**Hand-over after the visit: protein purification bench system**

The customer is a buying group of protein laboratories. They run their instruments themselves, have their own technicians and pay for every repair. They want a liquid chromatograph with a fraction collector, 400 a year.

What they told me:

- **Work.** Two buffers are mixed to a programmed gradient, each at up to 450 ml/h. Runs last up to 12 hours, mostly overnight with nobody there. Prepacked columns need 4 MPa at their inlet.
- **Gel columns.** Two come with the system, each for at least 15 ml of soft gel, which is run at 0.3 MPa. One must be kept at temperature from the lab's water circulator (5 mm hose).
- **Sample.** It is loaded by hand from a syringe while buffer keeps flowing through the column.
- **Result.** UV absorbance at 280 nm and the gradient, both on paper. At least 100 fractions in their standard 16 x 100 mm tubes. The full tubes are carried away together.
- **Liquids.** Salt buffers, 0.5 M sodium hydroxide for cleaning, 20% ethanol for storage. No other solvents. Drips and spills are daily business.
- **Place.** A bench bay 1,200 mm long and 600 mm deep, with a shelf 1,000 mm above it. At most 60 kg on the bench.
- **Supply.** One 230 V wall socket, 150 W. One switch within reach must stop everything that moves. IEC 61010-1 applies.
- **Repairs.** Pump seals wear. A technician wants to change them at the bench with hand tools in 30 minutes. Anything that goes to the workshop should weigh no more than 10 kg.

**Price.** They will pay about EUR 18,000, so we need a works cost below EUR 7,000. Processes and suppliers are open.

---

**What 4 MPa and twelve hours ask for**

At 450 ml/h a night's run takes 5.4 litres of each buffer, so a pump has to refill itself. A single large syringe would stop the gradient for every refill. A small reciprocating head of 0.1 ml would pulse 75 times a minute. I take two opposed pistons on one drive: one fills while the other delivers. With a 10 mm bore and 124 mm between the limit switches, a stroke gives 78.5 mm² x 124 mm = 9.7 ml and lasts 78 s at full flow. The price is a pause of about a second at each reversal, while the valve turns.

**One cabinet, a row, or a stack**

One cabinet would have to go to the workshop whole, far above 10 kg. Separate modules solve that, but three cases of 344 mm and a 333 mm collector in a row already take 1,365 mm, and the bay has 1,200. So I stack power distributor, two pumps, controller and UV control unit at one end, to 823 mm. Collector and recorder stand on the same folded steel deck. Seven stainless uprights at 155 mm pitch carry columns, injection valve, mixer and optical unit on clamps that can be moved. Each stacked module is screwed to a tie on one upright, so pushing in a plug can't tip it over.

The distributor is lowest, where the drips end up. Its front therefore lies 10 mm behind the pumps' front plates, under a drip edge, and its switch is sealed.

**The pump drive**

A piston needs 78.5 mm² x 4 MPa = 314 N. With about 40 N of drag I design for 354 N. A 10 x 2 ball screw at 90% takes 354 x 2 / (2π x 0.9) = 125 N mm, or 0.14 N m with the bearing preload. A 0.3 N m stepper run at half current, through a 5:1 gearbox, gives 0.75 N m before losses. I estimate 0.43 left, three times the need, so I do without an encoder. A sliding screw at 35% would need 0.32 N m and eat most of that margin.

A blocked line must not see the motor's full force. A safety coupling lets go at 0.2 N m, which is 490 to 550 N at the nut. Less the drag, that is at most 6.5 MPa in the cylinder. If the blockage lies beyond the pump's valve, a pressure sensor stops the pump earlier.

The pistons push 47 mm off the screw, which makes 314 N x 0.047 m = 15 N m. A size 15 profile rail runner takes it, with 100 N m allowed, so the ball nut carries thrust only. A preloaded angular contact pair holds the screw at the motor end and the other bearing floats. Rail, screw and cylinders must lie parallel, which a folded wall can't promise. They sit on dowels and pins in a 6.35 mm aluminium plate, reamed in one set-up.

The piston rods are 5 mm titanium, because they are wetted with salt. Pinned over 151 mm they buckle at π² x 105,000 x 30.7 / 151² = 1,400 N, against 550. The cylinders are bought titanium tubes, honed, 10 x 16 mm. Behind each head end an aluminium abutment takes the thrust on the cylinder's axis, so the plastic isn't bent.

**Valves that are one valve**

Check valves can stick on salt crystals, so each pump gets a motor-driven rotary valve, and so does the injection point. All three share body, axle, springs and gear motor. That makes 1,200 like drives a year, which the cost aim needs. The port and channel plates differ, and the injection valve adds a third sensor, a cap and a board of its own.

Four disc springs press a 3 mm wide ring at 6 mm radius with 690 N. In a pump valve 94 mm² of it bears. With the liquid's lift taken off, (690 - 38) / 94 = 6.9 MPa seals against 4. At a friction of 0.2 the ring takes 690 x 0.2 x 0.006 = 0.83 N m, and seal and bearing 0.2 more, from a motor rated at 1.8. Had I left the ring at the ports' own 10 mm radius, the same pressure would need (10/6)² = 2.8 times the ring's torque, or 2.3 N m, and the motor would be overloaded. So the channels slant inward from the ports.

While the syringe fills the sample loop, another groove keeps buffer flowing to the column.

The liquids are aqueous, so PPSU serves for port and channel plates, cylinder ends, mixer chamber and flow cell. PEEK would also bear solvents that nobody asked for, at a much higher bar price. At 400 systems these parts are turned and milled, and the valves' port plates are lapped.

**A hundred tubes within 600 mm**

A single ring of 100 tubes at 19.5 mm pitch is 1,950 mm round and 620 mm across, too deep for the bench. Several rings would need a second motion anyway. With two motions a rectangle packs better: 10 x 12 = 120 tubes in a rack of 226 x 314 mm. An arm travels along it, and a drop head along the arm.

Both axes use a 0.12 N m stepper and a toothed belt, 40 mm a turn. At 0.08 N m that is over 12 N. Even if all of the arm's 0.8 kg or so hung 120 mm out, it would load guide rods 55 mm apart with 17 N each. With the weight itself that costs 6 N at a friction of 0.15, so plain bronze bushes will do. The motor slips at 18 N, which is mild on fingers. The arm parks one pitch behind the last row, where the full rack lifts clear: 25 mm is free and the posts need 4.

The rack alone has 48,000 tube holes a year, so it is moulded in polypropylene. Housing, lid and arm cover are moulded in ABS. The five sizes of square case elsewhere are folded steel, since the cost aim won't carry moulds for them. The pan under the rack is stainless.

**Columns, light and wiring**

Both columns have glass of 16 mm bore in an acrylic jacket, with beds of 119 and 105 mm, or 24 and 21 ml. One has caps with hose nipples for the circulator. The upper plunger swivels on its threaded stem, so it follows a settling bed without twisting its tube. Each column's inlet tube runs through a relief valve of its own, which is screwed to the lower tray.

In the optical unit a sample and a reference beam start from one point of a mercury lamp, so changes in the lamp largely cancel. The cell's ports stand out through the cover, and a leak stays outside. The 280 nm filter sits in a slide that is drawn out from above. The two-pen recorder is bought complete.

One cord enters the distributor and six short ones leave it. Pumps, controller, UV unit and collector each have the same enclosed 24 V supply. Toothed washers cut through the paint to earth the stack's covers. Flat cables follow the collector's arm in a loop, and a coil of tubing pays out to the drop head.

**Assembly and repair**

The stand is built first, with clamps and ties threaded on before the top rail closes it. Each pump's drive goes on its dowels as one unit, and the ball nut's flange is tightened last. Modules are then stacked from below, tied and plugged in. For new seals, two screws free the acrylic guard. Once its three tube connections are off, two more free each cylinder, a stop screw its piston rod, and two nuts open it. Valve plates also come off from the front, and their drive stays put.

**Check against the brief**

- **Bench bay:** met. 1,013 mm over the screw heads, 480 mm from arm tip to trays, 875 mm high with the cable coil on top, and about 890 at the upright column's tube when its adaptor is screwed right up.
- **60 kg, and 10 kg to the workshop:** to be weighed. I estimate 56 kg in all, of which 5 are the price of stainless uprights instead of aluminium ones, and 8 for a pump. That leaves 4 kg for liquids. A night's two buffers weigh 11, so their bottles must stand off the bench. The suction and waste tubes still end on the stand's deck and must be lengthened for that.
- **450 ml/h:** met by the drive. 1.8 mm/s gives 509 ml/h, or about 500 with the pause at each reversal.
- **4 MPa:** force and valve load are met on paper, tightness is to be tested. At its ends, where the lead-ins widen the bore to 11 mm, a pump cylinder sees 11 MPa of hoop stress at 4 MPa and 18 when the coupling lets go. The trade allows borosilicate glass only about 7 MPa, so the cylinders are titanium, which yields at 275. They cost more than glass and hide air bubbles, and the seals' wear in them has to be tested. The guard stays on, because the driving arm runs behind it.
- **12-hour runs:** refilling is automatic, endurance is to be tested. PPSU running on PPSU is the weak spot. The motor's rating covers a friction up to 0.38, but wear is unknown. The outflow is unsolved: at full flow a night brings 10.8 litres, and 120 tubes hold under 2.5 even by their outer size. The rest would run over with nobody there, so a valve that leads it to waste ahead of the drop head must be added.
- **Gel columns:** volume and water connection are met. At 0.3 MPa their glass sees 1.4 MPa, at 4 MPa it would see 18. The user must set the pumps' limit to the column. If that is forgotten, the relief valve in the column's inlet tube opens at 0.32 MPa and passes both pumps' full flow, 2 x 509 = 1,018 ml/h, to waste. A metre of waste line with a 1 mm bore adds 0.01 MPa to that, where 0.5 mm would add 0.18. The opening pressure is to be tested. A prepacked column needs 4 MPa, so it needs a tube of its own without the valve, which isn't in the model yet.
- **Syringe loading with buffer flowing:** met. In the load position one groove joins mixer and column, and two others join syringe, loop and waste. The 45° turn to inject takes 0.75 s and shuts the line on its way, so the pumps must pause for it.
- **280 nm and gradient on paper:** provided, baseline to be tested.
- **100 fractions, carried together:** met, with 120.
- **Liquids and spills:** the wetted materials are chosen for them. FKM is known to be unfit for alkali, so the piston rods' wipers are EPDM, like the cylinders' gaskets. Soak test to be done. Sodium hydroxide attacks aluminium, anodised or not, and at night nobody wipes splashes off. So the uprights and the support rods in their clamps are stainless, and the other aluminium within reach of splashes has an epoxy coat, all but the filter slide. Its anodised top stands out beside the cell's ports and still needs that coat. Seats, bores and threads are masked and stay bare, so splashes there must still be wiped off.
- **One socket, one switch:** met. The two-pole front switch cuts every drive.
- **150 W:** to be tested. The supplies could deliver 5 x 36 W and the recorder takes 20, so it holds only if they never all run at full load. Their real loads have to be added up before release. If these pass 150 W, the controller must keep some drives waiting.
- **IEC 61010-1:** to be tested.
- **Seals in 30 minutes:** to be tested. Taking out the lower pump is slower, as three modules come off first.
- **EUR 7,000:** not costed. PPSU, the common valve drive, two like pumps and folded cases serve it.

design.py (build123d, millimetres) builds the pieces and their assembly, and ends with product, the parts list, where each made piece names the folder of its shop programs. Part 1 of 5:

FILE: design.py
"""FPLC liquid chromatograph: rod stand, X-Y fraction collector, two piston pumps, controller, UV monitor, valve, mixer and two columns.

x runs from the front of the instruments to the rear, y along the stand, z up.
"""

import math
from collections import defaultdict, namedtuple
from functools import partial, wraps

from build123d import *


X, Y, Z = Vector(1, 0, 0), Vector(0, 1, 0), Vector(0, 0, 1)
CUT = Mode.SUBTRACT
PITCH = {3: 0.5, 4: 0.7, 5: 0.8, 6: 1, 8: 1.25, 10: 1, 20: 1.5, 28: 1}
CLEAR = {3: 3.4, 4: 4.5, 6: 6.6, 8: 9}
SUNK = {3: 6.7, 4: 9, 8: 17.9}  # ISO 10642 heads
SHEET, THICK_SHEET, DECK_SHEET, THIN_PLATE, PLATE = 1.52, 1.9, 2.66, 3.04, 6.35
WALL, DRAFT = 2.5, 1  # mouldings
PAD = 3  # rubber feet of the modules
LEAD_IN = 0.4
PORT_DEPTH, PORT_THREAD = 7, 5.5  # M6 flat-bottom port for flanged 1.8 tubing
STANDOFF_HEIGHT, STANDOFF_D, BOARD = 8, 4.2, 1.6
CLINCH, STUD_D, RIVET_NUT_D, TOOTH_WASHER, WASHER, LUG = {3: 4.2, 4: 5.4}, 3, 7, 0.4, 0.5, 0.8
DOWEL, DOWEL_TIGHT, DOWEL_FREE = (4, 12), 3.97, 4.03

# Stand
BASE_DEPTH, BASE_LENGTH, BASE_FOOT = 345, 1010, 7
BAR_WIDTH, BAR_HEIGHT = 20, 21
BAR_SCREWS = (45, 170, 295)
CROSS_BAR_Y, CROSS_BAR_SPAN = 650, (6, 312)
DECK = BASE_FOOT + BAR_HEIGHT + DECK_SHEET
ROW_X, UPRIGHT_D = 327, 15.875
UPRIGHTS = [40 + 155 * k for k in range(7)]
ROD_BAR = (25.4, 19.05)
RAIL, RAIL_WALL, RAIL_Z, RAIL_START = 31.75, 3.175, 727, 8
TOP_ROD_D, HEIGHT = 9.525, 870
BACK_RAIL, BACK_RAIL_SPAN, BACK_RAIL_SCREW = (14, 68), (30, 630), 34
TRAY_START, TRAY_REACH, TRAY_RIM = 140, 119, 10
UPPER_TRAY, LOWER_TRAY, TRAY_SCREW = 160, 350, 22
RELIEF, RELIEF_PITCH, RELIEF_X, RELIEF_Y = (16, 38, 20), 12, 75, (385, 450)  # the gel columns' relief valves stand on the lower tray
SUPPORT_D, BOSS_OFFSET, BOSS_HEIGHT = 7.938, 14, 22
BOSS_X, BOSS_Y = (-12, 16), (-26, 12)
LONG_SUPPORT, SHORT_SUPPORT, SUPPORT_THREAD, SUPPORT_FLAT = 110, 62, 8.5, (0.8, 48)
THUMB = 12
CLAMP_Z, CLAMP_X = 637, 195
TIE_UPRIGHT, TIE_BLOCK, TIE_BACK, TIE_SCREWS = UPRIGHTS[5], (32, 12), 16, 12  # each module of the stack is tied to this upright

# Columns
TILTED_AT, TILT = (174, 549), 7
UPRIGHT_AT, COLLAR_Z = (210, 639), 603
BORE, GLASS_D, JACKET_D, JACKET_BORE, JACKET_THREAD = 16, 20, 28.575, 22.225, 28
CAP_GAP, JACKET_GRIP, SEAL = 126, 8.4, 1.6
CLAMP_OVER_MIDDLE = 36
Cap = namedtuple("Cap", "d length glass")
RED_CAP, BLACK_CAP = Cap(41, 63, 40), Cap(35, 37, 18)
NIPPLE_Z, NUT_THREAD, STEM_THREAD = 14, 20, 10
CAP_THROAT, GLASS_GROOVE, GLASS_GROOVE_AT = (17.5, 3), 2.65, 4.2  # the groove's middle lies so far from the glass's end
COLUMN_LEAD_IN, CYLINDER_LEAD_IN, GLASS_EDGE, SEAL_RAMP = 0.6, 0.5, 0.4, 20  # chamfers of column glass and pump cylinders, a side, and the angle at which an O-ring climbs them
NUT_D, NUT_HEAD, LONG_NUT_HEAD, GUIDE_NUT_REACH = 24, 13, 22, 11
PLUNGER, PLUNGER_FLOOR, FILTER, SCREEN = 26, 11, (13, 1), (12, 0.6)
SWIVEL_Z, SWIVEL_PIN, SWIVEL_ROOT = 22, (2, 10), 7.5
SWIVEL_OFFSET = (SWIVEL_ROOT + SWIVEL_PIN[0]) / 2 + 0.05
LONG_STEM, MIDDLE_STEM, SHORT_STEM, KNOB_SOCKET, KNOB_SCREW, STEM_DIMPLE = 211, 139, 45, 13, 10, 2.5
LONG_BED, SHORT_BED = (-84, 35), (-59, 46)
KNOB, SLEEVE, LOCK_NUT = (24, 19), (31, 63), (15, 11)
COLLAR_D, COLLAR_LUGS, COLLAR_HEIGHT = 36, (-22, 27), 14

# Valves: z = 0 is the face of the body
VALVE_AT, VALVE_ROD_Z = (241, 550), 22
VALVE_D, VALVE_LENGTH, VALVE_SPIGOT, VALVE_SHOULDER, VALVE_BORE, VALVE_WEB = 44, 36, 41, 26, 26, (20, 24)
VALVE_BOLTS, PORT_CIRCLE, PORT_PLATE, CHANNEL, SEAL_FACE = 17.5, 10, 10, 0.6, 3
LOCATOR, LOCATOR_ANGLE, LOCATOR_SEAT = (3, 16), 180, 6
ROTOR_D, ROTOR, AXLE_D, AXLE_FLANGE, AXLE_END, AXLE_SCREW = 25, SEAL_FACE + 4, 10, 3.75, 34, 29.4
LAND_CIRCLE, LAND, LAND_HEIGHT, PORT_STUB, WEEP, WEEP_CIRCLE = 6, 3, 0.3, (1.2, 1.5), 2.5, 12
DRIVE_PIN, DRIVE_PINS, DRIVE_PIN_ANGLES = (2.5, 6), 9.5, (160, 290)  # outside the land and between the grooves; they aren't opposite, so a channel plate fits one way only
THRUST, DISC_SPRING, SPRING_STACK, SPRING_FREE, AXLE_GROOVE, KEY_WAY = (18, 5.5), (20, 10.2, 0.8), 3.75, 5.4, (23.5, 2), 5
CODE_PLATE, CODE_HUB, CODE_PLATE_Z, CODE_TRACK, SENSOR_ANGLE, SENSOR_PEG, WIRE_WAY = (28, 1.2), (17, 5), 31.3, 11.5, 30, 2, (13.5, 120)
INJECT, WASH, BACK_STROKE = 45, -90, -60  # the injection valve loads at 0, and at 0 a pump delivers on its way along +y
GEAR_MOTOR, GEAR_MOTOR_SCREWS, MOTOR_SHAFT, VALVE_CAP = (25, 38), 8.5, (6, 2.4), 66  # the shaft: its diameter, and its flat from the axis
D_BORE, D_PLAY, CODE_SCREW_TIP = 8, 0.04, -4.15
CAP_SCREWS, CAP_SCREW_Z, CAP_TOP, TERMINALS = (135, 315), 31, 3, 9
MIXER_AT, MIXER_D, MIXER_BODY, MIXER_CHAMBER, MIXER_BOLTS, MIXER_PORTS, MIXER_ROD_Z = (290, 550), 36, 26, 15, 14, 4.7, 10
MIXER_FLOOR, MIXER_SEAL, GROOVE = 1, (16.4, 1.2), (1.3, CHANNEL)
GASKET, CELL_GASKET, SQUEEZE = 1, 0.5, 1.2  # as fitted, and how much thicker they are cut

# Cases of the stack: origin at the front, near
STACK_Y, STACK_REAR = 666, 308
Case = namedtuple("Case", "depth width height lip floor_screws panel_screws rear_screws")
POWER = Case(158, 344, 48, 16, (35, 136), (12, 34), ())  # its front lies behind all that can drip from the pumps
PUMP = Case(168, 344, 172, 16, (26, 54, 82, 154), (150,), (155,))
CONTROLLER = Case(130, 344, 245, 16, (35, 112), (50, 210), (110, 228))
MONITOR = Case(130, 180, 140, 28, (92, 118), (30, 110), (122,))
OPTICS = Case(70, 118, 54, 16, (28, 56), (14, 44), ())
PANEL_LIP, PANEL_SCREW_X, LIP_SCREW, FOOT_INSET, DRIP_EDGE = 16, 10, 6, (10, 18), 10
TAIL_SLOT = (30, 8)  # passes the plug of a keypad's tail
Unit = namedtuple("Unit", "width height depth")  # cut-out and depth of snap-in parts
INLET, OUTLET = Unit(47, 27.5, 27), Unit(24.6, 32.3, 22)  # the IEC 60320 F outlets stand upright, in cut-outs of 24.8 x 32.5
DSub = namedtuple("DSub", "pitch shell cut depth")  # IEC 60807-3, mounted behind the wall: its screws' distance, the widths of shell and cut-out, and its depth
D9, D15 = DSub(25, 16.3, 20.5, 10), DSub(33.3, 24.7, 28.8, 10)
D_SHELL, D_CUT, D_FLANGE, D_NOSE, D_HOLE, JACK_POST, JACK_THREAD, D_EAR = 7.9, 11.4, (5.8, 12.5), 6, 3.1, 4.8, 4, 5
MAIN_SWITCH, DISPLAY, PRINTER = Unit(30, 22, 22), Unit(160, 34, 16), Unit(76, 100, 48)
SUPPLY, SUPPLY_SCREWS, INLET_SOCKET, GROMMET_HOLE = (99, 82, 30), 27.5, -9, 11
Board = namedtuple("Board", "length width plugs")
PUMP_BOARD = Board(100, 80, dict(supply=(-40, 14), motor=(-14, 33), valve=(-40, -12), limits=(14, 33), code=(40, 14), pressure=(40, -12), remote=(14, -33), keys=(-18, -33)))
COLLECTOR_BOARD = Board(100, 80, dict(supply=(-22, 33), arm=(40, 12), head=(14, 33), home=(40, -14), keys=(-42, 0), remote=(14, -33)))
CONTROLLER_BOARD = Board(160, 100, dict(supply=(-70, 20), keys=(-45, 42), display=(-5, 42), printer=(40, 42), pumps=(-45, -42), valves=(5, -42), signals=(-70, -15), mixer=(50, -42)))
MONITOR_BOARD = Board(80, 60, dict(supply=(-32, -8), optics=(10, -23), range=(14, 23), output=(-16, 23), baseline=(34, 0)))
PREAMP_BOARD = Board(52, 30, dict(diodes=(6, 10), cable=(6, -9), lamp=(-10, 10)))
VALVE_BOARD_D, VALVE_BOARD_FLAT, VALVE_BOARD_PLUGS, TERMINAL_HOLE = 38, 16.5, dict(lead=(0, -12), code=(0, 11)), 1.7
BOARD_INSET, CONTROLLER_BOARD_POSTS = 5, -21
# What stands on the rear walls, as (y, z)
POWER_REAR = dict(feed=[(262, 24)], outlet=[(y, 24) for y in (22, 53, 84, 115, 182, 213)])
PUMP_REAR = dict(inlet=[(60, 36)], d15=[(230, 36)], supply=(70, 115), board=(230, 115))
CONTROLLER_REAR = dict(inlet=[(60, 36)], d15=[(190, 36), (240, 36)], d9=[(y, 90) for y in (40, 78, 116)] + [(y, z) for z in (90, 64) for y in (185, 225, 265)] + [(116, 64), (78, 64)], supply=(70, 175), board=(240, 175))
MONITOR_REAR = dict(inlet=[(45, 112)], d9=[(108, 115)], grommet=(112, 16), board=(125, 62))
OPTICS_GROMMET = (26, 32)
MAIN_SWITCH_AT, EARTH_AT, PANEL_EARTH_AT, CABLE_EARTH_AT = (300, 24), (-22, 140), (262, 24), (70, 150)
TIE_Z = {POWER: 24, PUMP: 150, CONTROLLER: 175, MONITOR: 24}
TERMINAL_BLOCK_AT, TERMINAL_PITCH = (86, 150), 22
KEYPAD, KEYPAD_AT, DISPLAY_AT, PRINTER_AT = (200, 130), (120, 95), (120, 200), (282, 150)
MONITOR_SUPPLY_AT, RANGE_AT, BASELINE_AT, RANGE_KNOB, SIDE_GROMMET = (70, 60), (40, 72), (110, 72), (34, 17), (89, 101)

# Pump
CHEEK, DRIVE_COVER, GUARD, GUARD_HALF, GUARD_SHEET = 14, 66, 40, 47, 3
PUMP_Z, CYLINDER_X, CYLINDER_OFFSET = 99, -12, 24
PISTON_D, STROKE, CYLINDER_D, CYLINDER = 10, 127, 16, 142
END_WIDTH, END_SPAN, HEAD_END, ROD_END, GLASS_SEAT, CYLINDER_START = 24, (-16, 21), 13, 12, 2, 16
TIE_RODS, END_SCREW, HEAD_PORTS = 11.8, 17.3, 3.8
HEAD_MIDDLE, ROD_END_AT = 5.5, HEAD_END - 2 * GLASS_SEAT + 2 * GASKET + CYLINDER
TIE_ROD_D, TIE_ROD_ENDS = 4, (5.5, 8)
ABUTMENT, ABUTMENT_NOSE, ABUTMENT_SCREWS = (19, 8.5, 30), (4, 14), 10  # height, thickness and width; length and width of the nose between the tie rods' nuts
ABUTMENT_Y = -ABUTMENT_NOSE[0] - ABUTMENT[1] / 2
PISTON, PISTON_ROD_D, PISTON_ROD, PISTON_THREAD, WIPER = 12, 5, 151, 7.5, (9, 3)
DRIVING_ARM, ARM_LUG, DRIVING_ARM_X, ARM_BAR, ARM_SCREWS, ARM_DOWELS = 177, 14, (-20, -4), 12, (-58, -45), (-67, -36)
ROD_SEAT, ROD_POINT, ROD_SCREW = 8.2, (4.6, 1, 1.1), 4.5  # the rod's point: its two diameters and its height, 118 degrees like the floor of its seat
PUMP_WORK, PUMP_FORCE, PUMP_RELEASE = 354, 490, 550  # newtons: 4 MPa and the drag of seals and runner; the least and the most at which the safety coupling lets go
ROD_SEATED = ROD_SEAT + ROD_POINT[2] + 0.65
SCREW_X, SCREW_LEAD, GEAR_RATIO = PLATE + 22, 2, 5
GUIDE_OFFSET, GUIDE_RAIL, GUIDE_RAIL_SCREWS, GUIDE_RAIL_SINK = 46, (15, 15, 200), (-90, -30, 30, 90), 5.3  # profile rail ISO 12090-1, size 15
RUNNER, RUNNER_SCREWS, RAIL_PIN, RAIL_PINS = (34, 28, 61.4), 13, (DOWEL[0], 10), 70
BLOCK_HALF, BLOCK, BLOCK_FACES, BLOCK_SCREWS, BLOCK_SPAN = 22, 12, (20, 208), (-17, 17), (-23, 28)
BLOCK_DOWELS, BEARING, BEARING_LIP, BEARING_PINCH, BEARING_COVER, BEARING_BOLTS = (-8, 8), (8, 22, 7), 2, 0.1, 34, 15
FIXED_BLOCK, SHAFT_NUT, SCREW_END = BEARING_LIP + 2 * BEARING[2], (14, 6), (6, 12)  # the nut: across flats and high; the driven end: across and long
NUT_BLOCK, NUT_BACK, NUT_SEAT, NUT_FLANGE, NUT_SCREWS, PUMP_BUMPER, PUMP_BUMPER_AT = 55, 18, 42, 5, 13.5, 3, (12, 24)
NUT_Y, NUT_BORE = sum(BLOCK_FACES) / 2, 18.5
COUPLING_Y, COUPLING, COUPLING_HUB, COUPLING_SCREWS = 232, (26, 28), (20, 8), (4, 24)
MOTOR_BLOCK_Y, MOTOR_BLOCK, MOTOR_BLOCK_SCREWS, GEARBOX_BOLTS = 262, 10, 25, 14
LIMIT_STROKE, LIMIT_Z = STROKE - 3, PUMP_Z - 38  # the switches turn the drive round before it meets a bumper
LIMITS = (NUT_Y + NUT_BLOCK / 2 - NUT_SEAT - LIMIT_STROKE / 2, NUT_Y + NUT_BLOCK / 2 + LIMIT_STROKE / 2)
PUMP_VALVE_AT, PRESSURE_AT, PUMP_KEYS_AT, PUMP_KEYS = (172, 27), (112, 27), (262, 33), (100, 28)
PUMP_SADDLE_AT = (43, 110)
PLATE_SCREWS, PLATE_SCREW_Z, SHELF_SCREWS, SHELF_SCREW_Z, GUARD_SCREW, TUBE_WAY = (30, 324), 10, (-117, 120), GUARD_HALF - 9, 60, (-22, 25)

# Optical unit
OPTICS_AT, OPTICS_ROD, BEAM = (219, 385), (106, 20), (48, 39)
OPTIC_HALF, OPTIC_TOP, CELL_Y, CELL, PATH, DETECTOR, LAMP_BLOCK, LAMP_Y = 18, 12.5, 68, 18, 10, 14, 34, 28
NECK, NECK_X, NECK_TOP, GASKET_EAR = (16, CELL), -3, 17, (3.8, 8.4)
BEAM_ANGLE, WINDOW, CELL_SCREWS, CELL_PORTS, PREAMP_AT = 6, 16, 13, 4, (38, 22)
UV_FILTER, FILTER_SEAT, GASKET_RIM = (12.7, 3), (12.9, 3.1), 5
SLIDE, SLIDE_SLOT, SLIDE_SPAN, SLIDE_Y = (16, 4.3), (19.7, 4.5), (-8, 25), -14.25  # the filter slide stands between the cell and the diodes
CONVERTER, CONVERTER_AT, CONVERTER_SCREWS = (20, 40, 15), (15, 63), 14
SHIELD_X, SHIELD_Y, SHIELD_NOTCH, SHIELD_GROMMET, SHIELD_SCREW, OPTICS_EARTH_AT = 28.5, (39, 100), (89, 28), (14, 32), (15, 92), (56, 68)
OPTICS_SIDE_SCREW, OPTICS_KNOB = (35, 42), (18, 9)

# Collector: origin at the front, near, lower corner of the housing
COLLECTOR_AT, PLINTH = (210, 17), 22
HOUSING_DEPTH, HOUSING_LENGTH, EAVE, SLOPE, SEAM = 90, 333, 225, 27, 45
PLINTH_X, PLINTH_Y = (-225, 92), (4, 329)
RACK_WIDTH, RACK_LENGTH, RACK_HEIGHT, RACK_SPLIT, RACK_Z, RACK_RECESS = 226, 310, 73, 54, 2, 16
RACK_GRIPS = (102, 80)  # the far tongue is narrower, so the top fits one way only
TUBES, TUBE_PITCH, TUBE_HOLE, FIRST_ROW, RACK_X = (10, 12), (21, 19.5), 16.4, 35, -118.5  # takes 16 x 100 test tubes
RACK_POSTS = [(side * x, y) for x, y in ((80, 18), (62, 292)) for side in (-1, 1)]  # the far pair is closer, so the rack seats one way only
RACK_SCREWS = [(side * x, y) for x, y in ((93, 19), (86, 284)) for side in (-1, 1)]
HEAD_TRAVEL, ARM_TRAVEL = ((n - 1) * p for n, p in zip(TUBES, TUBE_PITCH))
HEAD_X, ARM_Y, ARM_Z = RACK_X + HEAD_TRAVEL / 2, FIRST_ROW + ARM_TRAVEL, 145
PARK, OVERTRAVEL = TUBE_PITCH[1], 2  # the arm parks behind the last row, where a full rack can be lifted 25 under it
ARM_RANGE, HEAD_RANGE = (-ARM_TRAVEL - OVERTRAVEL, PARK + OVERTRAVEL), (-HEAD_TRAVEL - OVERTRAVEL, OVERTRAVEL)
ARM_WIDTH, ARM_SECTION, ARM_TIP, ARM_WALL = 42, (-17, 15), -242, 2
LID_HEIGHT, LID_KEYS, LID_KEYS_AT, LID_SCREWS, LID_SCREW_U, LID_BOSS = 7, (76, 254), (51, 156), (55, 260), 74, 6
LID_WINDOW, LID_WINDOW_AT, LID_TAIL_AT, LID_UNDERSIDE = (24, 90), (34, 215), (34, 274), LID_HEIGHT - 1 - WALL
FRAME_X, FRAME_SCREWS = 49.5, (50, 160, 270)
CARRIAGE_X, CARRIAGE_Y, CARRIAGE_BUMPER, NOSE, ARM_HALF, ARM_TOP, BELT_FLOOR = (10, 30), (-19, 46), 4, -8, 18, 13, -7
GUIDE_SPAN = (ARM_Y + ARM_RANGE[0] + CARRIAGE_Y[0] - CARRIAGE_BUMPER, ARM_Y + ARM_RANGE[1] + CARRIAGE_Y[1] + CARRIAGE_BUMPER)
GUIDE_D, GUIDE_X, GUIDES, BUSH = 8, 20, (54, 109), (12, 12)
ARM_ROD_D, ARM_RODS, ARM_ROD, HEAD_BUMPER, HEAD_SPAN, TIP_SPAN = 6, 13, 250, 2, (-8, 12), (-8, 6)
PULLEY_D, BELT_THICK, BELT_WIDTH, BELT_CENTRES, ARM_BELT_CENTRES, BELT_MM_A_TURN = 12.22, 1.38, 6, 255, 280, 40  # GT2, 20 teeth
BELT_X, BELT_Z, ARM_IDLER_Y, HEAD_MOTOR_X = FRAME_X + BELT_FLOOR, 82, 20, 24
BELT_BACK, BELT_GRIP, CLAMP_SCREWS, CLAMP_Y, CLAMP_SIDE = PULLEY_D / 2 + BELT_THICK, BELT_THICK - 0.3, 4.5, 10, 7.5
CLAMP_HALF, CLAMP_LUG = 9, 6
# The home sensors look across the travel, at the edge of the carriage's lug and of the head's flag
ARM_HOME, HEAD_HOME, HEAD_FLAG = (ARM_Y + PARK + CLAMP_Y + CLAMP_HALF - 2, BELT_Z + 10.5), (-5.5, 8), (7, 5, -16.4)
NEMA14, NEMA14_BOLTS, BRACKET_SCREWS = (35, 28), 13, (24.5, 35.5)
FRONT_WELLS = [(y, z) for y in (45, 305) for z in (16, 210)]
REAR_WELLS = [(y, z) for y in (28, 290) for z in (12, 224)]
COLLECTOR_REAR = dict(inlet=[(232, 155)], d9=[(225, 115)], supply=(112, 166), board=(112, 68), earth=(205, 60))
CABLE_WAY, CABLE_WAY_D, COVER_SCREW_X, COVER_SIDE_SCREW, TIP_PAD = (185, 200), 28, -4, (-2, -10), 0.8
NOZZLE_PORT_Z, NOZZLE, HEAD_BOTTOM, DROP_SENSOR_SCREW, DROP_LEAD = -20, (6, 5), -27, (8, 7.5), (9, -2.5)  # the nozzle: its thread and how far it stands out
RECORDER_AT, RECORDER, RECORDER_SLOPE, RECORDER_MAINS, RECORDER_SIGNAL = (4, 490), (108, 340, 84), 11, (60, 25), (100, 45)
PEN_INPUT = (13, 158)  # of the second pen, on the recorder's top between its front edge, its panel and the pen rail


# ---------------------------------------------------------------- Modelling aids

PIECES, FEATURES = {}, dict(holes=[], threads=[], drilled=True)
Drilling = namedtuple("Drilling", "at along d depth through tap tap_depth sink ream flat")


def piece(name, **facts):
    """Lists a piece. Its solid carries its tables of machined holes and threads; with drilled=False it comes without those holes."""
    def listed(function):
        @wraps(function)
        def build(drilled=True):
            FEATURES.update(holes=[], threads=[], drilled=drilled)
            solid = function()
            solid.holes, solid.threads = FEATURES["holes"], FEATURES["threads"]
            return solid
        PIECES[name] = (build, facts)
        return build
    return listed


def made(name, material, finish, **more):
    return piece(name, folder=name.lower().replace(" ", "_"), material=material, finish=finish, **more)


def bought(name, sold_as, finish, grams=None, **more):
    return piece(name, bought=sold_as, finish=finish, **(dict(grams=grams) if grams else {}), **more)


def refinished(name, like, finish):
    PIECES[name] = (PIECES[like][0], {**PIECES[like][1], "finish": finish})


def at(x=0, y=0, z=0, up=Z, along=None):
    return Location(Plane((x, y, z), x_dir=along or (Y if abs(up.X) > 0.99 else X), z_dir=up))


def polar(r, angle, z=0):
    return Vector(r * math.cos(math.radians(angle)), r * math.sin(math.radians(angle)), z)


def across(axis, start, end):
    """The plane for a section along an axis: (y, z) for X, (x, z) for Y, (x, y) for Z."""
    return {"X": Plane.YZ.offset(start), "Y": Plane.XZ.offset(-end), "Z": Plane.XY.offset(start)}[axis]


def block(x0, x1, y0, y1, z0, z1, mode=Mode.ADD):
    with Locations((x0, y0, z0)):
        Box(x1 - x0, y1 - y0, z1 - z0, align=Align.MIN, mode=mode)


def prism(axis, corners, start, end, mode=Mode.ADD):
    """Extrudes an outline of corners (u, v) or (u, v, radius)."""
    plane = across(axis, start, end)
    with BuildSketch(plane) as section:
        Polygon(*[c[:2] for c in corners], align=None)
        for u, v, radius in (c for c in corners if len(c) == 3):
            fillet(section.vertices().sort_by_distance((u, v, 0))[0], radius)
    extrude(section.sketch, end - start, dir=plane.z_dir, mode=mode)


def rounded(axis, centre, size, radius, start, end, mode=Mode.ADD):
    (u, v), (w, h) = centre, size
    prism(axis, [(u + i * w / 2, v + j * h / 2, radius) for i, j in ((-1, -1), (1, -1), (1, 1), (-1, 1))], start, end, mode)


def drafted(plane, centre, size, radius, depth, mode=Mode.ADD, draft=DRAFT, blend=0):
    """A rounded rectangle that narrows by the draft as it rises from the plane; blend rounds its far edges."""
    with BuildPart(mode=Mode.PRIVATE) as body:
        with BuildSketch(plane) as section:
            with Locations(centre):
                RectangleRounded(*size, radius) if radius else Rectangle(*size)
        extrude(section.sketch, depth, taper=draft)
        if blend:
            fillet(body.faces().sort_by(Axis(plane.origin, plane.z_dir))[-1].edges(), blend)
    add(body.part, mode=mode)


def sheet(axis, path, start, end, thickness=SHEET):
    """Sheet metal on the left of a path, folded at its corners with an inside radius of one thickness."""
    points = [Vector(p) for p in path]
    normals = [Z.cross(b - a).normalized() for a, b in zip(points, points[1:])]
    outer, inner = [], []
    for point, before, after in zip(points, normals[:1] + normals, normals + normals[-1:]):
        turn, mate = before.cross(after).Z, point + (before + after) * (thickness / (1 + before.dot(after)))
        radii = [(), ()] if abs(turn) < 1e-6 else [(2 * thickness,), (thickness,)][::1 if turn > 0 else -1]
        outer.append((point.X, point.Y, *radii[0]))
        inner.append((mate.X, mate.Y, *radii[1]))
    prism(axis, outer + inner[::-1], start, end)


def turned(*profile, place=Location(), mode=Mode.ADD):
    """Revolves a profile of (diameter, z)."""
    outline = Face(Wire.make_polygon([(d / 2, 0, z) for d, z in profile]))
    add(Solid.revolve(outline, 360, Axis.Z).moved(place), mode=mode)


def rounds(d, length, along, *starts, mode=Mode.ADD):
    add([Solid.make_cylinder(d / 2, length, Plane(p, z_dir=along)) for p in starts], mode=mode)


def pierced(d, along, *starts, depth=SHEET):
    """Holes that the laser or the mould leaves."""
    rounds(d, depth, along, *starts, mode=CUT)


def tube(d, bore, z0, z1):
    turned((bore, z0), (d, z0), (d, z1), (bore, z1))


def ramp(rise):
    """The length of a lead-in for an O-ring."""
    return round(rise / math.tan(math.radians(SEAL_RAMP)), 1)


def thread(d, start, end, male=True, pitch=None):
    FEATURES["threads"].append({"male": male, "d": d, "pitch": pitch or PITCH[d], "from": list(Vector(start)), "to": list(Vector(end))})


def threaded_end(d, length, shoulder, way):
    """The profile of a male thread with chamfer and relief, from its tip to the shoulder; way is +1 or -1 along z."""
    root, relief, tip = d - 1.4 * PITCH[d], shoulder + way * (2 * PITCH[d] + 0.1), shoulder + way * length
    thread(d, (0, 0, tip), (0, 0, relief))
    return [(0, tip), (root, tip), (d, tip - way * 0.7 * PITCH[d]), (d, relief), (root, relief), (root, shoulder)]


def drilled(d, depth, along, *mouths, through=False, tap=0, tap_depth=0, sink=0, ream=False, flat=False):
    """Machined holes; depth is that of the full diameter. Reamed holes get a lead-in."""
    sink, mouth = sink or ream * (d + 2 * LEAD_IN), tap or d
    profile = [(0, 0), *([(sink, 0), (mouth, (sink - mouth) / 2)] if sink else [(mouth, 0)])]
    profile += [(tap, tap_depth), (d, tap_depth), (d, depth)] if 0 < tap_depth < depth else [(mouth, depth)]
    pilot = [(d - 0.2, depth), (d - 0.2, depth + 0.6)] * ream
    profile += [(0, depth)] if through or flat else [*pilot, (0, depth + 0.3 * d + 0.6 * ream)]
    for p in map(Vector, mouths):
        FEATURES["holes"].append(Drilling(p, along, d, depth, through, tap, tap_depth, sink, ream, flat))
        if tap:
            thread(tap, p, p + along * tap_depth, male=False)
        if FEATURES["drilled"]:
            turned(*profile, place=Location(Plane(p, z_dir=along)), mode=CUT)


def tapped(m, depth, along, *mouths, through=False):
    drilled(round(m - PITCH[m] + 0.01, 1), depth + (0 if through else 2.5 * PITCH[m]), along, *mouths, through=through, tap=m, tap_depth=depth)


def clearance(m, depth, along, *mouths, sunk=False):
    drilled(CLEAR[m], depth, along, *mouths, through=True, sink=SUNK[m] if sunk else 0)


def dowel_seats(d, along, *mouths):
    drilled(d, DOWEL[1] / 2 + 0.5, along, *mouths, ream=True)


def rod_socket(along, mouth):
    drilled(5, SUPPORT_THREAD + 3.1, along, mouth, tap=6, tap_depth=SUPPORT_THREAD + 1.5)


def ports(along, *mouths):
    drilled(5, PORT_DEPTH, along, *mouths, tap=6, tap_depth=PORT_THREAD, flat=True)


def roof(x):
    return EAVE + x * math.tan(math.radians(SLOPE))


def board_holes(board):
    x, y = board.length / 2 - BOARD_INSET, board.width / 2 - BOARD_INSET
    columns = (-x, CONTROLLER_BOARD_POSTS, x) if board is CONTROLLER_BOARD else (-x, x)
    return [(-x, 0), (x, 0)] if board is PREAMP_BOARD else [(u, side * y) for u in columns for side in (-1, 1)]


ALU, PROFILE, BENT_ALU, STEEL, ACETAL = "aluminium 6061-T6", "aluminium 6063-T6", "aluminium 5052-H32", "steel DC01", "acetal (POM)"
INERT = "PPSU"
WHITE, LIGHT, DARK, BLACK_PAINT = "#eeeeee paint", "#c9c7c1 paint", "#454341 paint", "black paint"  # on aluminium it is epoxy, with seats, bores and threads masked
BLACK_ANODISED, WHITE_RUBBER = "#1e1e1e aluminium", "#ebe7db rubber"
CREAM, RED, BLACK, IVORY = "#ddd1ab plastic", "#d8402f plastic", "black plastic", "#ebe7db plastic"


# ---------------------------------------------------------------- Stand

@made("Base deck", STEEL, WHITE)
def make_base_deck():
    t, drop = DECK_SHEET, DECK - BASE_FOOT
    with BuildPart() as deck:
        block(2 * t + 1, BASE_DEPTH - 2 * t - 1, 0, BASE_LENGTH, -t, 0)
        for y in (0, BASE_LENGTH - BAR_WIDTH):
            block(0, BASE_DEPTH, y, y + BAR_WIDTH, -t, 0)
        sheet("Y", [(BASE_DEPTH, -drop), (BASE_DEPTH, 0), (0, 0), (0, -drop)], BAR_WIDTH + 2, BASE_LENGTH - BAR_WIDTH - 2, t)
        pierced(CLEAR[8], -Z, *[(ROW_X, y, 0) for y in UPRIGHTS], depth=t)
        rows = [(x, y) for x in BAR_SCREWS for y in (BAR_WIDTH / 2, CROSS_BAR_Y + BAR_WIDTH / 2)] + [(BASE_DEPTH - x, BASE_LENGTH - BAR_WIDTH / 2) for x in BAR_SCREWS]
        clearance(3, t, -Z, *[(x, y, 0) for x, y in rows], sunk=True)
    return deck.part


BAR_SECTION = [(0, 0), (BAR_WIDTH, 0), (BAR_WIDTH, BAR_HEIGHT), (0, BAR_HEIGHT), (0, 15), (1.5, 14), (1.5, 12), (0, 11)]


def base_bar(start, end):
    prism("X", BAR_SECTION, start, end)
    tapped(3, 7, -Z, *[(x, BAR_WIDTH / 2, BAR_HEIGHT) for x in BAR_SCREWS])


@made("End bar", PROFILE, WHITE)
def make_end_bar():
    with BuildPart() as bar:
        base_bar(0, BASE_DEPTH)
    return bar.part


@made("Cross bar", PROFILE, WHITE)
def make_cross_bar():
    with BuildPart() as bar:
        base_bar(*CROSS_BAR_SPAN)
    return bar.part


@made("Rod bar", ALU, WHITE)
def make_rod_bar():
    width, height = ROD_BAR
    with BuildPart() as bar:
        block(-width / 2, width / 2, BAR_WIDTH + 2, BASE_LENGTH - BAR_WIDTH - 2, 0, height)
        clearance(8, height, Z, *[(0, y, 0) for y in UPRIGHTS], sunk=True)
    return bar.part


@made("Upright", "stainless steel 316", "stainless steel")
def make_upright():
    length = RAIL_Z - DECK
    with BuildPart() as upright:
        rounds(UPRIGHT_D, length, Z, (0, 0, 0))
        tapped(8, 21, Z, (0, 0, 0))
        tapped(6, 15, -Z, (0, 0, length))
        tapped(4, UPRIGHT_D, X, (-UPRIGHT_D / 2, 0, BACK_RAIL_SCREW), through=True)
    return upright.part


BACK_RAIL_SECTION = [(0, 0), (BACK_RAIL[0], 0), (BACK_RAIL[0], BACK_RAIL[1]), (0, BACK_RAIL[1])]
BACK_RAIL_PORTS = [[(BACK_RAIL[0] / 2 + p.X, z + p.Y) for p in (polar(3, 30 * k) for k in range(12))] for z in (18, 50)]


@made("Back rail", PROFILE, WHITE)
def make_back_rail():
    with BuildPart() as rail:
        prism("Y", BACK_RAIL_SECTION, *BACK_RAIL_SPAN)
        for port in BACK_RAIL_PORTS:
            prism("Y", port, *BACK_RAIL_SPAN, mode=CUT)
        clearance(4, BACK_RAIL[0], X, *[(0, y, BACK_RAIL_SCREW) for y in UPRIGHTS[:4]], sunk=True)
    return rail.part


def tray_screws(length):
    return TRAY_START + TRAY_SCREW, TRAY_START + length - TRAY_SCREW - 20


@made("Top rail", PROFILE, "#dcdcdc paint")
def make_top_rail():
    half, inner, end = RAIL / 2, RAIL / 2 - RAIL_WALL, BASE_LENGTH - RAIL_START
    with BuildPart() as rail:
        block(-half, half, RAIL_START, end, -half, half)
        block(-inner, inner, RAIL_START, end, -inner, inner, CUT)
        clearance(6, RAIL, -Z, *[(0, y, half) for y in UPRIGHTS])
        drilled(RIVET_NUT_D, RAIL_WALL, X, *[(-half, y, 0) for y in UPRIGHTS], through=True)  # for the lock screws of the studs
        tapped(3, RAIL_WALL, -Z, *[(0, y, half) for y in tray_screws(UPPER_TRAY)], through=True)
        tapped(3, RAIL_WALL, Z, *[(0, y, -half) for y in tray_screws(LOWER_TRAY)], through=True)
    return rail.part


@made("Top rod", ALU, "#e4e4e4 paint")
def make_top_rod():
    length = round(HEIGHT - RAIL_Z - RAIL)
    with BuildPart() as rod:
        turned((0, 0), (TOP_ROD_D - 0.6, 0), (TOP_ROD_D, 0.3), (TOP_ROD_D, length - 1), (TOP_ROD_D - 2, length), (0, length))
        tapped(6, 16, Z, (0, 0, 0))
    return rod.part


def tray(length, notch):
    """A shelf behind the top rail, notched for the rods that it passes."""
    start, end, relief = TRAY_START, TRAY_START + length, 2 * SHEET + 1
    block(-12, TRAY_REACH - relief, start + relief, end - relief, 0, SHEET)
    sheet("X", [(start, TRAY_RIM), (start, 0), (end, 0), (end, TRAY_RIM)], RAIL / 2 + 1, TRAY_REACH - relief - 2)
    sheet("Y", [(TRAY_REACH - relief, 0), (TRAY_REACH, 0), (TRAY_REACH, TRAY_RIM)], start + relief, end - relief)
    for y in (y for y in UPRIGHTS if start < y < end):
        pierced(notch, Z, (0, y, 0))
        block(-12, 0, y - notch / 2, y + notch / 2, 0, SHEET, CUT)
    pierced(CLEAR[3], Z, *[(0, y, 0) for y in tray_screws(length)])


@made("Upper tray", BENT_ALU, "#b9b2a6 paint")
def make_upper_tray():
    with BuildPart() as shelf:
        tray(UPPER_TRAY, 11)
    return shelf.part


@made("Lower tray", BENT_ALU, "#c9c3b8 paint")
def make_lower_tray():
    with BuildPart() as shelf:
        tray(LOWER_TRAY, 17)
        pierced(CLEAR[3], Z, *[(RELIEF_X, y + side * RELIEF_PITCH, 0) for y in RELIEF_Y for side in (-1, 1)])
    return shelf.part


@made("Bosshead", ALU, LIGHT)
def make_bosshead():
    (x0, x1), (y0, y1), half = BOSS_X, BOSS_Y, BOSS_HEIGHT / 2
    with BuildPart() as boss:
        prism("Z", [(x0, y0, 4), (x1, y0, 4), (x1, y1, 6), (x0, y1, 9)], -half, half)
        drilled(16, BOSS_HEIGHT, -Z, (0, 0, half), through=True, ream=True)
        drilled(8, x1 - x0, X, (x0, -BOSS_OFFSET, 0), through=True, ream=True)
        tapped(5, x1 - 7, -X, (x1, 0, 0), through=True)
        tapped(5, -y0 - BOSS_OFFSET - 3, Y, (2, y0, 0), through=True)
    return boss.part


refinished("Black bosshead", "Bosshead", BLACK_PAINT)


@made("Stack tie", ALU, BLACK_PAINT)
def make_stack_tie():
    (width, height), face = TIE_BLOCK, STACK_REAR - ROW_X
    with BuildPart() as tie:  # it is screwed to a module's rear wall and locked on the upright, so that no plug can push the stack over
        rounded("Z", ((face + TIE_BACK) / 2, 0), (TIE_BACK - face, width), 1, -height / 2, height / 2)
        drilled(16, height, -Z, (0, 0, height / 2), through=True, ream=True)
        tapped(5, TIE_BACK - 7, -X, (TIE_BACK, 0, 0), through=True)
        clearance(3, TIE_BACK - face, -X, *[(TIE_BACK, side * TIE_SCREWS, 0) for side in (-1, 1)])
    return tie.part


def support_rod(length):
    turned(*threaded_end(6, SUPPORT_THREAD, 0, -1), (SUPPORT_D, 0), (SUPPORT_D, length - 0.5), (SUPPORT_D - 1, length), (0, length))


@made("Long support rod", "stainless steel 316", "stainless steel")
def make_long_support_rod():
    with BuildPart() as rod:
        support_rod(LONG_SUPPORT)
    return rod.part


@made("Short support rod", "stainless steel 316", "stainless steel")
def make_short_support_rod():
    with BuildPart() as rod:
        support_rod(SHORT_SUPPORT)
        depth, length = SUPPORT_FLAT  # the thumb screw bears on this flat, so that what hangs beside the rod can't turn it
        block(-SUPPORT_D, depth - SUPPORT_D / 2, -SUPPORT_D, SUPPORT_D, SHORT_SUPPORT - length, SHORT_SUPPORT, CUT)
    return rod.part


@made("Column collar", ALU, BLACK_PAINT)
def make_column_collar():
    (front, rear), half, hole = COLLAR_LUGS, COLLAR_HEIGHT / 2, 28.8
    with BuildPart() as collar:
        with BuildSketch(Plane.XY.offset(-half)) as outline:
            Circle(COLLAR_D / 2)
            with Locations(((front + rear) / 2, 0)):
                Rectangle(rear - front, 12)
            fillet([v for v in outline.vertices() if front + 1 < v.X < rear - 1 and abs(v.Y) > 1], 5)
            Circle(hole / 2, mode=CUT)
        extrude(amount=COLLAR_HEIGHT)
        tapped(6, rear - 13, -X, (rear, 0, 0), through=True)
        tapped(5, -front - 13, X, (front, 0, 0), through=True)
    return collar.part


# ---------------------------------------------------------------- Columns

@made("Column jacket", "acrylic", "clear")
def make_column_jacket():
    end, d = CAP_GAP / 2 + JACKET_GRIP, JACKET_THREAD
    half = [(JACKET_D, end - 12), (d - 1.4, end - 12), (d - 1.4, end - 10), (d, end - 10), (d, end - 0.7), (d - 1.4, end), (JACKET_BORE, end)]
    with BuildPart() as jacket:
        turned(*[(across_, -z) for across_, z in half[::-1]], *half)
        for side in (-1, 1):
            thread(d, (0, 0, side * end), (0, 0, side * (end - 10)))
    return jacket.part


def column_cap(cap, outside, water):
    """A union nut: it screws on the jacket until its shoulder meets the glass. One O-ring seals the jacket's end, and one in a groove the glass's outside;
    thread and throat are wider than the plunger's seal, which first touches on the glass's lead-in. Its inside is."""
    seat, glass, root, (throat, neck) = JACKET_GRIP + SEAL, GLASS_D + 0.2, GLASS_D + 2 * SEAL, CAP_THROAT
    near, far = (cap.glass - GLASS_GROOVE_AT + side * GLASS_GROOVE / 2 for side in (-1, 1))
    turned((JACKET_THREAD - 1, 0), *outside, (throat, cap.length), (throat, cap.glass), (glass, cap.glass), (glass, far), (root, far), (root, near), (glass, near), *water, (JACKET_THREAD - 1, seat))
    drilled(JACKET_THREAD - 1, seat, Z, (0, 0, 0), tap=JACKET_THREAD, tap_depth=JACKET_GRIP, flat=True)
    drilled(throat, neck + 1, Z, (0, 0, cap.glass), through=True)
    drilled(NUT_THREAD - PITCH[NUT_THREAD], cap.length - cap.glass - neck, -Z, (0, 0, cap.length), tap=NUT_THREAD, tap_depth=12)


@made("Red cap", ACETAL, RED)
def make_red_cap():
    d, length, seat = RED_CAP.d, RED_CAP.length, JACKET_GRIP + SEAL
    with BuildPart() as cap:
        column_cap(RED_CAP, [(d - 7, 0), (d - 3, 2), (d - 3, 20), (d - 5, 20), (d - 5, 23), (d - 3, 23), (d - 3, 40), (d, 42), (d, length - 2), (d - 4, length)], [(GLASS_D + 0.2, 18), (22, 18), (22, seat)])
        tapped(5, 9, X, (-(d - 3) / 2, 0, NIPPLE_Z), through=True)
    return cap.part


@made("Black cap", ACETAL, BLACK)
def make_black_cap():
    d, length = BLACK_CAP.d, BLACK_CAP.length
    with BuildPart() as cap:
        column_cap(BLACK_CAP, [(d - 1, 0), (d, 0.5), (d, 18), (d - 4, 22), (d - 4, length - 2), (d - 8, length)], [(GLASS_D + 0.2, JACKET_GRIP + SEAL)])
    return cap.part


def guide_nut(head):
    d, core, tip = NUT_THREAD, STEM_THREAD - PITCH[STEM_THREAD], -GUIDE_NUT_REACH
    turned((0, tip), (d - 2.2, tip), (d, tip + 1.1), (d, -3), (d - 2.2, -3), (d - 2.2, 0), (NUT_D - 1, 0), (NUT_D, 0.5), (NUT_D, head - 1), (NUT_D - 2, head), (0, head))
    thread(d, (0, 0, tip), (0, 0, -3))
    drilled(core, head - tip, Z, (0, 0, tip), tap=STEM_THREAD, tap_depth=head - tip, through=True)


@made("Guide nut", ACETAL, BLACK)
def make_guide_nut():
    with BuildPart() as nut:
        guide_nut(NUT_HEAD)
    return nut.part


refinished("Red guide nut", "Guide nut", RED)


@made("Long guide nut", ACETAL, BLACK)
def make_long_guide_nut():
    with BuildPart() as nut:
        guide_nut(LONG_NUT_HEAD)
    return nut.part


@made("Plunger", INERT, IVORY)
def make_plunger():
    d, screen, port = BORE - 0.2, FILTER[1] + SCREEN[1], PLUNGER_FLOOR - PORT_DEPTH
    with BuildPart() as plunger:  # seats of filter and screen, O-ring groove, port for the tube, and the socket in which the stem turns
        turned((0, screen), (SCREEN[0], screen), (SCREEN[0], FILTER[1]), FILTER, (FILTER[0], 0), (d - 0.6, 0), (d, 0.3), (d, 3), (12.7, 3), (12.7, 5.65), (d, 5.65), (d, PLUNGER - 0.5), (d - 1, PLUNGER), (0, PLUNGER))
        drilled(STEM_THREAD + 0.2, PLUNGER - PLUNGER_FLOOR, -Z, (0, 0, PLUNGER), flat=True, sink=11)
        ports(-Z, (0, 0, PLUNGER_FLOOR))
        drilled(1, port - screen, Z, (0, 0, screen), through=True)
        # Its two pins lie along the stem's groove in holes that go right through: a 1.5 punch pushes them out, and the stem comes off the tube's fitting
        drilled(SWIVEL_PIN[0] - 0.01, 15, X, *[(-7.5, side * SWIVEL_OFFSET, SWIVEL_Z) for side in (-1, 1)], through=True, ream=True)
    return plunger.part


@made("Stem knob", ACETAL, BLACK)
def make_stem_knob():
    (d, height), floor = KNOB, KNOB_SOCKET + 2.5
    with BuildPart() as knob:
        turned((0, 0), (13, 0), (d, 8), (d, height - 3), (d - 6, height), (0, height))
        drilled(9, floor, Z, (0, 0, 0), tap=STEM_THREAD, tap_depth=KNOB_SOCKET + 1, flat=True)
        drilled(3, height - floor, -Z, (0, 0, height), through=True)
        tapped(3, d / 2 - 4, -Y, (0, d / 2, KNOB_SCREW), through=True)  # its set screw enters a hole in the stem
    return knob.part


@made("Adjusting sleeve", ACETAL, RED)
def make_adjusting_sleeve():
    d, length = SLEEVE
    with BuildPart() as sleeve:  # the lock nut jams it on the stem, and its skirt goes down over the guide nut as the plunger follows the bed
        turned((0, 0), (d - 1, 0), (d, 0.5), (d, 8), (d - 2, 8), (d - 2, 11), (d, 11), (d, length - 4), (d - 5, length), (0, length))
        drilled(NUT_D + 1, length - 20, Z, (0, 0, 0), flat=True)
        tapped(STEM_THREAD, 20, -Z, (0, 0, length), through=True)
    return sleeve.part


@made("Lock nut", ACETAL, BLACK)
def make_lock_nut():
    d, height = LOCK_NUT
    with BuildPart() as nut:
        turned((0, 0), (d - 1, 0), (d, 0.5), (d, height - 1), (d - 2, height), (0, height))
        tapped(STEM_THREAD, height, -Z, (0, 0, height), through=True)
    return nut.part


# ---------------------------------------------------------------- Valves and mixer

PORT_BOLTS, BODY_BOLTS = [45 + 90 * k for k in range(4)], (90, 270)
INJECTION_PORTS, PUMP_PORTS = [45 * k for k in range(1, 8)], [60 * k for k in range(6)]
DRIVE_PIN_SPOTS = [polar(DRIVE_PINS, a, ROTOR) for a in DRIVE_PIN_ANGLES]


def d_section(grown):
    """The outline of the gear motor's shaft."""
    radius, flat = MOTOR_SHAFT[0] / 2 + grown, MOTOR_SHAFT[1] + grown
    half = 180 - math.degrees(math.acos(flat / radius))
    return [tuple(polar(radius, half * k / 12))[:2] for k in range(-12, 13)]


@made("Valve body", ALU, BLACK_PAINT)
def make_valve_body():
    (web, web_top), d, top, seat, hub, floor = VALVE_WEB, VALVE_D, VALVE_LENGTH, THRUST[0] + 0.04, CODE_HUB[0] + 1, VALVE_SHOULDER + 1
    with BuildPart() as body:
        turned((VALVE_BORE + 1, 0), (d - 1, 0), (d, 0.5), (d, VALVE_SHOULDER), (VALVE_SPIGOT, VALVE_SHOULDER), (VALVE_SPIGOT, top - 0.5), (VALVE_SPIGOT - 1, top), (29, top), (29, floor), (hub, floor), (hub, web_top),
               (0, web_top), (0, web), (seat, web), (seat, 15.9), (seat + 0.8, 15.5), (VALVE_BORE, 15.5), (VALVE_BORE, ramp(0.5)))
        drilled(AXLE_D + 0.03, web_top - web, Z, (0, 0, web), through=True, ream=True)
        tapped(3, 11, Z, *[polar(VALVE_BOLTS, a) for a in PORT_BOLTS])
        tapped(3, 7, Z, *[polar(VALVE_BOLTS, a) for a in BODY_BOLTS])
        drilled(LOCATOR[0] - 0.03, LOCATOR_SEAT, Z, polar(VALVE_BOLTS, LOCATOR_ANGLE), ream=True)
        tapped(3, 6, -Z, *[polar(VALVE_BOLTS, a, top) for a in BODY_BOLTS])
        rod_socket(-X, (d / 2, 0, VALVE_ROD_Z))
        # The way in for the code plate's set screw takes it both where the free springs hold the axle and where the port plate has pressed it to
        drilled(KEY_WAY, 12, X, (-VALVE_SPIGOT / 2, 0, AXLE_SCREW - round((SPRING_FREE - SPRING_STACK) / 2, 1)), through=True)
        for angle in CAP_SCREWS:
            tapped(3, 6.5, polar(-1, angle), polar(VALVE_SPIGOT / 2, angle, CAP_SCREW_Z), through=True)
    return body.part

def port_plate(angles, lowest, wall=0):
    """Its lapped face is the end of a pilot that reaches into the body, through a wall if there is one; a dowel clocks it.
    The channels slant in from the ports to a small circle, which keeps the faces' load and torque low."""
    pilot, face, floor, (stub, rise) = VALVE_BORE - 0.06, wall + SEAL_FACE, PORT_DEPTH - PORT_PLATE, PORT_STUB
    turned((0, -PORT_PLATE), (VALVE_D - 1, -PORT_PLATE), (VALVE_D, 0.5 - PORT_PLATE), (VALVE_D, -0.5), (VALVE_D - 1, 0), (pilot, 0), (pilot, face - 0.4), (pilot - 0.8, face), (0, face))
    ports(Z, *[polar(PORT_CIRCLE, a, -PORT_PLATE) for a in angles])
    drilled(stub, wall + rise, Z, *[polar(PORT_CIRCLE, a, floor) for a in angles])
    drilled(stub, 0.1, -Z, *[polar(LAND_CIRCLE, a, face) for a in angles])  # the slanted drill starts square on the flank of this spot
    for a in angles:
        mouth, end = polar(LAND_CIRCLE, a, face), polar(PORT_CIRCLE, a, floor + wall + rise - CHANNEL)
        drilled(CHANNEL, round((end - mouth).length, 1), (end - mouth).normalized(), mouth)
    drilled(WEEP, PORT_PLATE + face, Z, polar(WEEP_CIRCLE, lowest, -PORT_PLATE), through=True)  # drains the room outside the sealing land, where a leak is seen
    drilled(2, PORT_PLATE + face, Z, (0, 0, -PORT_PLATE), through=True)  # drains the room inside the sealing land
    clearance(3, PORT_PLATE, Z, *[polar(VALVE_BOLTS, a, -PORT_PLATE) for a in PORT_BOLTS])
    drilled(LOCATOR[0] + 0.03, PORT_PLATE, Z, polar(VALVE_BOLTS, LOCATOR_ANGLE, -PORT_PLATE), through=True, ream=True)


@made("Injection port plate", INERT, BLACK)
def make_injection_port_plate():
    with BuildPart() as plate:  # seven ports and a blank eighth place
        port_plate(INJECTION_PORTS, 0)
    return plate.part


@made("Pump port plate", INERT, BLACK)
def make_pump_port_plate():
    with BuildPart() as plate:  # inlet, outlet and two lines to each cylinder
        port_plate(PUMP_PORTS, 270, PLATE)
    return plate.part


def channel_plate(grooves):
    """Only a ring of its face bears: 94 mm2 in a pump, 85 in the injection valve. The springs' 690 N, less the 38 and 143 N that 4 and 5 MPa lift, press it on with 6.9 and 6.5 MPa."""
    inner, outer, face = 2 * LAND_CIRCLE - LAND, 2 * LAND_CIRCLE + LAND, SEAL_FACE
    turned((0, face + LAND_HEIGHT), (inner, face + LAND_HEIGHT), (inner, face), (outer, face), (outer + 1, face + 0.5), (ROTOR_D, face + 0.5), (ROTOR_D, ROTOR - 0.3), (ROTOR_D - 0.6, ROTOR), (0, ROTOR))
    with BuildSketch(Plane.XY.offset(face)) as channels:  # wider than the bores, for the cutter
        for start, sweep_ in grooves:
            SlotArc(Edge.make_circle(LAND_CIRCLE, start_angle=start, end_angle=start + sweep_), GROOVE[0])
    extrude(channels.sketch, GROOVE[1], dir=Z, mode=CUT)
    drilled(DRIVE_PIN[0] + 0.1, ROTOR - face - 0.5, -Z, *DRIVE_PIN_SPOTS, through=True)


@made("Injection channel plate", INERT, IVORY)
def make_injection_channel_plate():
    with BuildPart() as plate:
        channel_plate([(-45, 90), (90, 45), (225, 45)])
    return plate.part


@made("Pump channel plate", INERT, IVORY)
def make_pump_channel_plate():
    with BuildPart() as plate:
        channel_plate([(0, 60), (180, 60)])
    return plate.part


@made("Valve axle", "stainless steel 303", "stainless steel")
def make_valve_axle():
    back, rim, (root, width) = ROTOR + AXLE_FLANGE, VALVE_BORE - 0.2, AXLE_GROOVE
    near, far = ROTOR + (AXLE_FLANGE - width) / 2, ROTOR + (AXLE_FLANGE + width) / 2
    with BuildPart() as axle:  # its broached D-bore takes the motor's torque and slides on the shaft, so the springs follow wear and never pull on the gearbox
        # The O-ring in its flange shuts the springs, the bearing and the motor off from what weeps over the land
        turned((0, ROTOR), (rim - 0.4, ROTOR), (rim, ROTOR + 0.2), (rim, near), (root, near), (root, far), (rim, far), (rim, back), (AXLE_D - 0.02, back),
               (AXLE_D - 0.02, AXLE_END - 0.4), (AXLE_D - 0.8, AXLE_END), (0, AXLE_END))
        drilled(2 * MOTOR_SHAFT[1], D_BORE + 3, -Z, (0, 0, AXLE_END), sink=MOTOR_SHAFT[0] + 0.8)
        if FEATURES["drilled"]:
            prism("Z", d_section(D_PLAY), AXLE_END - D_BORE, AXLE_END, CUT)
        drilled(DRIVE_PIN[0] - 0.02, AXLE_FLANGE, Z, *DRIVE_PIN_SPOTS, through=True, ream=True)
        drilled(3.1, 0.6, X, (-AXLE_D / 2, 0, AXLE_SCREW))  # the dimple clocks the code plate
    return axle.part


@made("Code plate", ALU, "aluminium")
def make_code_plate():
    (d, thickness), (hub, length), face = CODE_PLATE, CODE_HUB, CODE_PLATE_Z
    with BuildPart() as plate:  # half a disc: each position has a sensor of its own, which tells the shorter way there from any angle, and stops the motor on the edge
        turned((0, face - length), (hub - 0.4, face - length), (hub, face - length + 0.2), (hub, face), (d, face), (d, face + thickness), (0, face + thickness))
        edge, away = polar(d, SENSOR_ANGLE), polar(d, SENSOR_ANGLE - 90)
        prism("Z", [tuple(p)[:2] for p in (edge, -edge, away - edge, away + edge)], face - 0.3, face + thickness, CUT)
        drilled(AXLE_D + 0.02, length + thickness, Z, (0, 0, face - length), through=True, ream=True)
        tapped(3, (hub - AXLE_D) / 2 + 0.5, X, (-hub / 2, 0, AXLE_SCREW), through=True)
    return plate.part


@made("Valve motor plate", BENT_ALU, "aluminium")
def make_valve_motor_plate():
    with BuildPart() as plate:
        with BuildSketch():
            Circle(VALVE_SPIGOT / 2 - 0.1)
            Circle(4.1, mode=CUT)
            with Locations(polar(*WIRE_WAY)):  # way for the sensors' wires
                Circle(2.2, mode=CUT)
        extrude(amount=THIN_PLATE)
        clearance(3, THIN_PLATE, Z, (-GEAR_MOTOR_SCREWS, 0, 0), (GEAR_MOTOR_SCREWS, 0, 0), sunk=True)
        drilled(3.1, THIN_PLATE, -Z, *[polar(VALVE_BOLTS, a, THIN_PLATE) for a in BODY_BOLTS], through=True)
        drilled(SENSOR_PEG, THIN_PLATE, Z, *[polar(CODE_TRACK, SENSOR_ANGLE + turn) for turn in (0, INJECT, WASH, BACK_STROKE)], through=True)  # for the sensors' pegs
    return plate.part


@made("Valve cap", ALU, BLACK_PAINT)
def make_valve_cap():
    d, bore, top = VALVE_D, VALVE_SPIGOT + 0.1, VALVE_CAP
    with BuildPart() as cap:
        turned((bore + 0.6, 0), (d, 0), (d, top - 2), (d - 4, top), (0, top), (0, top - CAP_TOP), (bore, top - CAP_TOP), (bore, 0.3))
        drilled(16, CAP_TOP - SHEET, -Z, (0, 0, top), flat=True)  # thinned for the cable grip
        drilled(GROMMET_HOLE, SHEET, -Z, (0, 0, top - CAP_TOP + SHEET), through=True)
        for angle in CAP_SCREWS:
            clearance(3, 2, polar(-1, angle), polar(d / 2, angle, CAP_SCREW_Z - VALVE_SHOULDER))
    return cap.part


@made("Mixer body", ALU, BLACK_PAINT)
def make_mixer_body():
    d, top = MIXER_D, MIXER_BODY
    with BuildPart() as body:
        turned((17, 0), (d - 2, 0), (d, 1), (d, top - 0.5), (d - 1, top), (0, top), (0, top - 2), (16.1, top - 2), (16.1, 0.45))
        tapped(3, 6, -Z, *[polar(MIXER_BOLTS, 60 + 120 * k, top) for k in range(3)])
        tapped(6, 11, -X, (d / 2, 0, MIXER_ROD_Z), through=True)
    return body.part


@made("Mixer floor", "PTFE", IVORY)
def make_mixer_floor():
    with BuildPart() as floor:  # the stir bar spins on it, and the chamber's O-ring seals against it
        rounds(MIXER_D - 1, MIXER_FLOOR, Z, (0, 0, 0))
        pierced(CLEAR[3], Z, *[polar(MIXER_BOLTS, 60 + 120 * k) for k in range(3)], depth=MIXER_FLOOR)
    return floor.part


@made("Mixer chamber", INERT, BLACK)
def make_mixer_chamber():
    d, top, room = MIXER_D, MIXER_CHAMBER, 5.3
    with BuildPart() as chamber:  # 0.6 ml
        turned((MIXER_SEAL[0], 0), (d - 1, 0), (d, 0.5), (d, top - 0.5), (d - 1, top), (0, top), (0, room), (12, room), (12, MIXER_SEAL[1]), MIXER_SEAL)
        ports(-Z, *[polar(MIXER_PORTS, 120 * k, top) for k in range(3)])
        drilled(1, top - PORT_DEPTH - room, Z, *[polar(MIXER_PORTS, 120 * k, room) for k in range(3)], through=True)
        clearance(3, top, -Z, *[polar(MIXER_BOLTS, 60 + 120 * k, top) for k in range(3)])
    return chamber.part


# ---------------------------------------------------------------- Cases

SOCKETS = dict(inlet=("Mains inlet", INLET), feed=("Distributor inlet", INLET), outlet=("Mains outlet", OUTLET), d9=("D socket 9", D9), d15=("D socket 15", D15))


def d_outline(width, height, radius, centre=(0, 0)):
    """The D of a D-sub: its sides lean by 10 degrees."""
    (u, v), top = centre, width / 2 + radius * (1 / math.tan(math.radians(40)) - 1)
    low = top - height * math.tan(math.radians(10))
    return [(u - low, v - height / 2, radius), (u + low, v - height / 2, radius), (u + top, v + height / 2, radius), (u - top, v + height / 2, radius)]


def d_screws(unit):
    return -unit.pitch / 2, unit.pitch / 2


def d_flange(unit):
    return unit.pitch + D_FLANGE[0], D_FLANGE[1]


def cut_out(unit, centre, x, depth=SHEET):
    y, z = centre
    if isinstance(unit, DSub):
        prism("X", d_outline(unit.cut, D_CUT, 2.5, centre), x, x + depth, CUT)
        pierced(D_HOLE, X, *[(x, y + offset, z) for offset in d_screws(unit)], depth=depth)
    else:
        block(x, x + depth, y - unit.width / 2 - 0.1, y + unit.width / 2 + 0.1, z - unit.height / 2 - 0.1, z + unit.height / 2 + 0.1, CUT)


def tie_screws(case):
    return [(TIE_UPRIGHT - STACK_Y + side * TIE_SCREWS, TIE_Z[case]) for side in (-1, 1)]
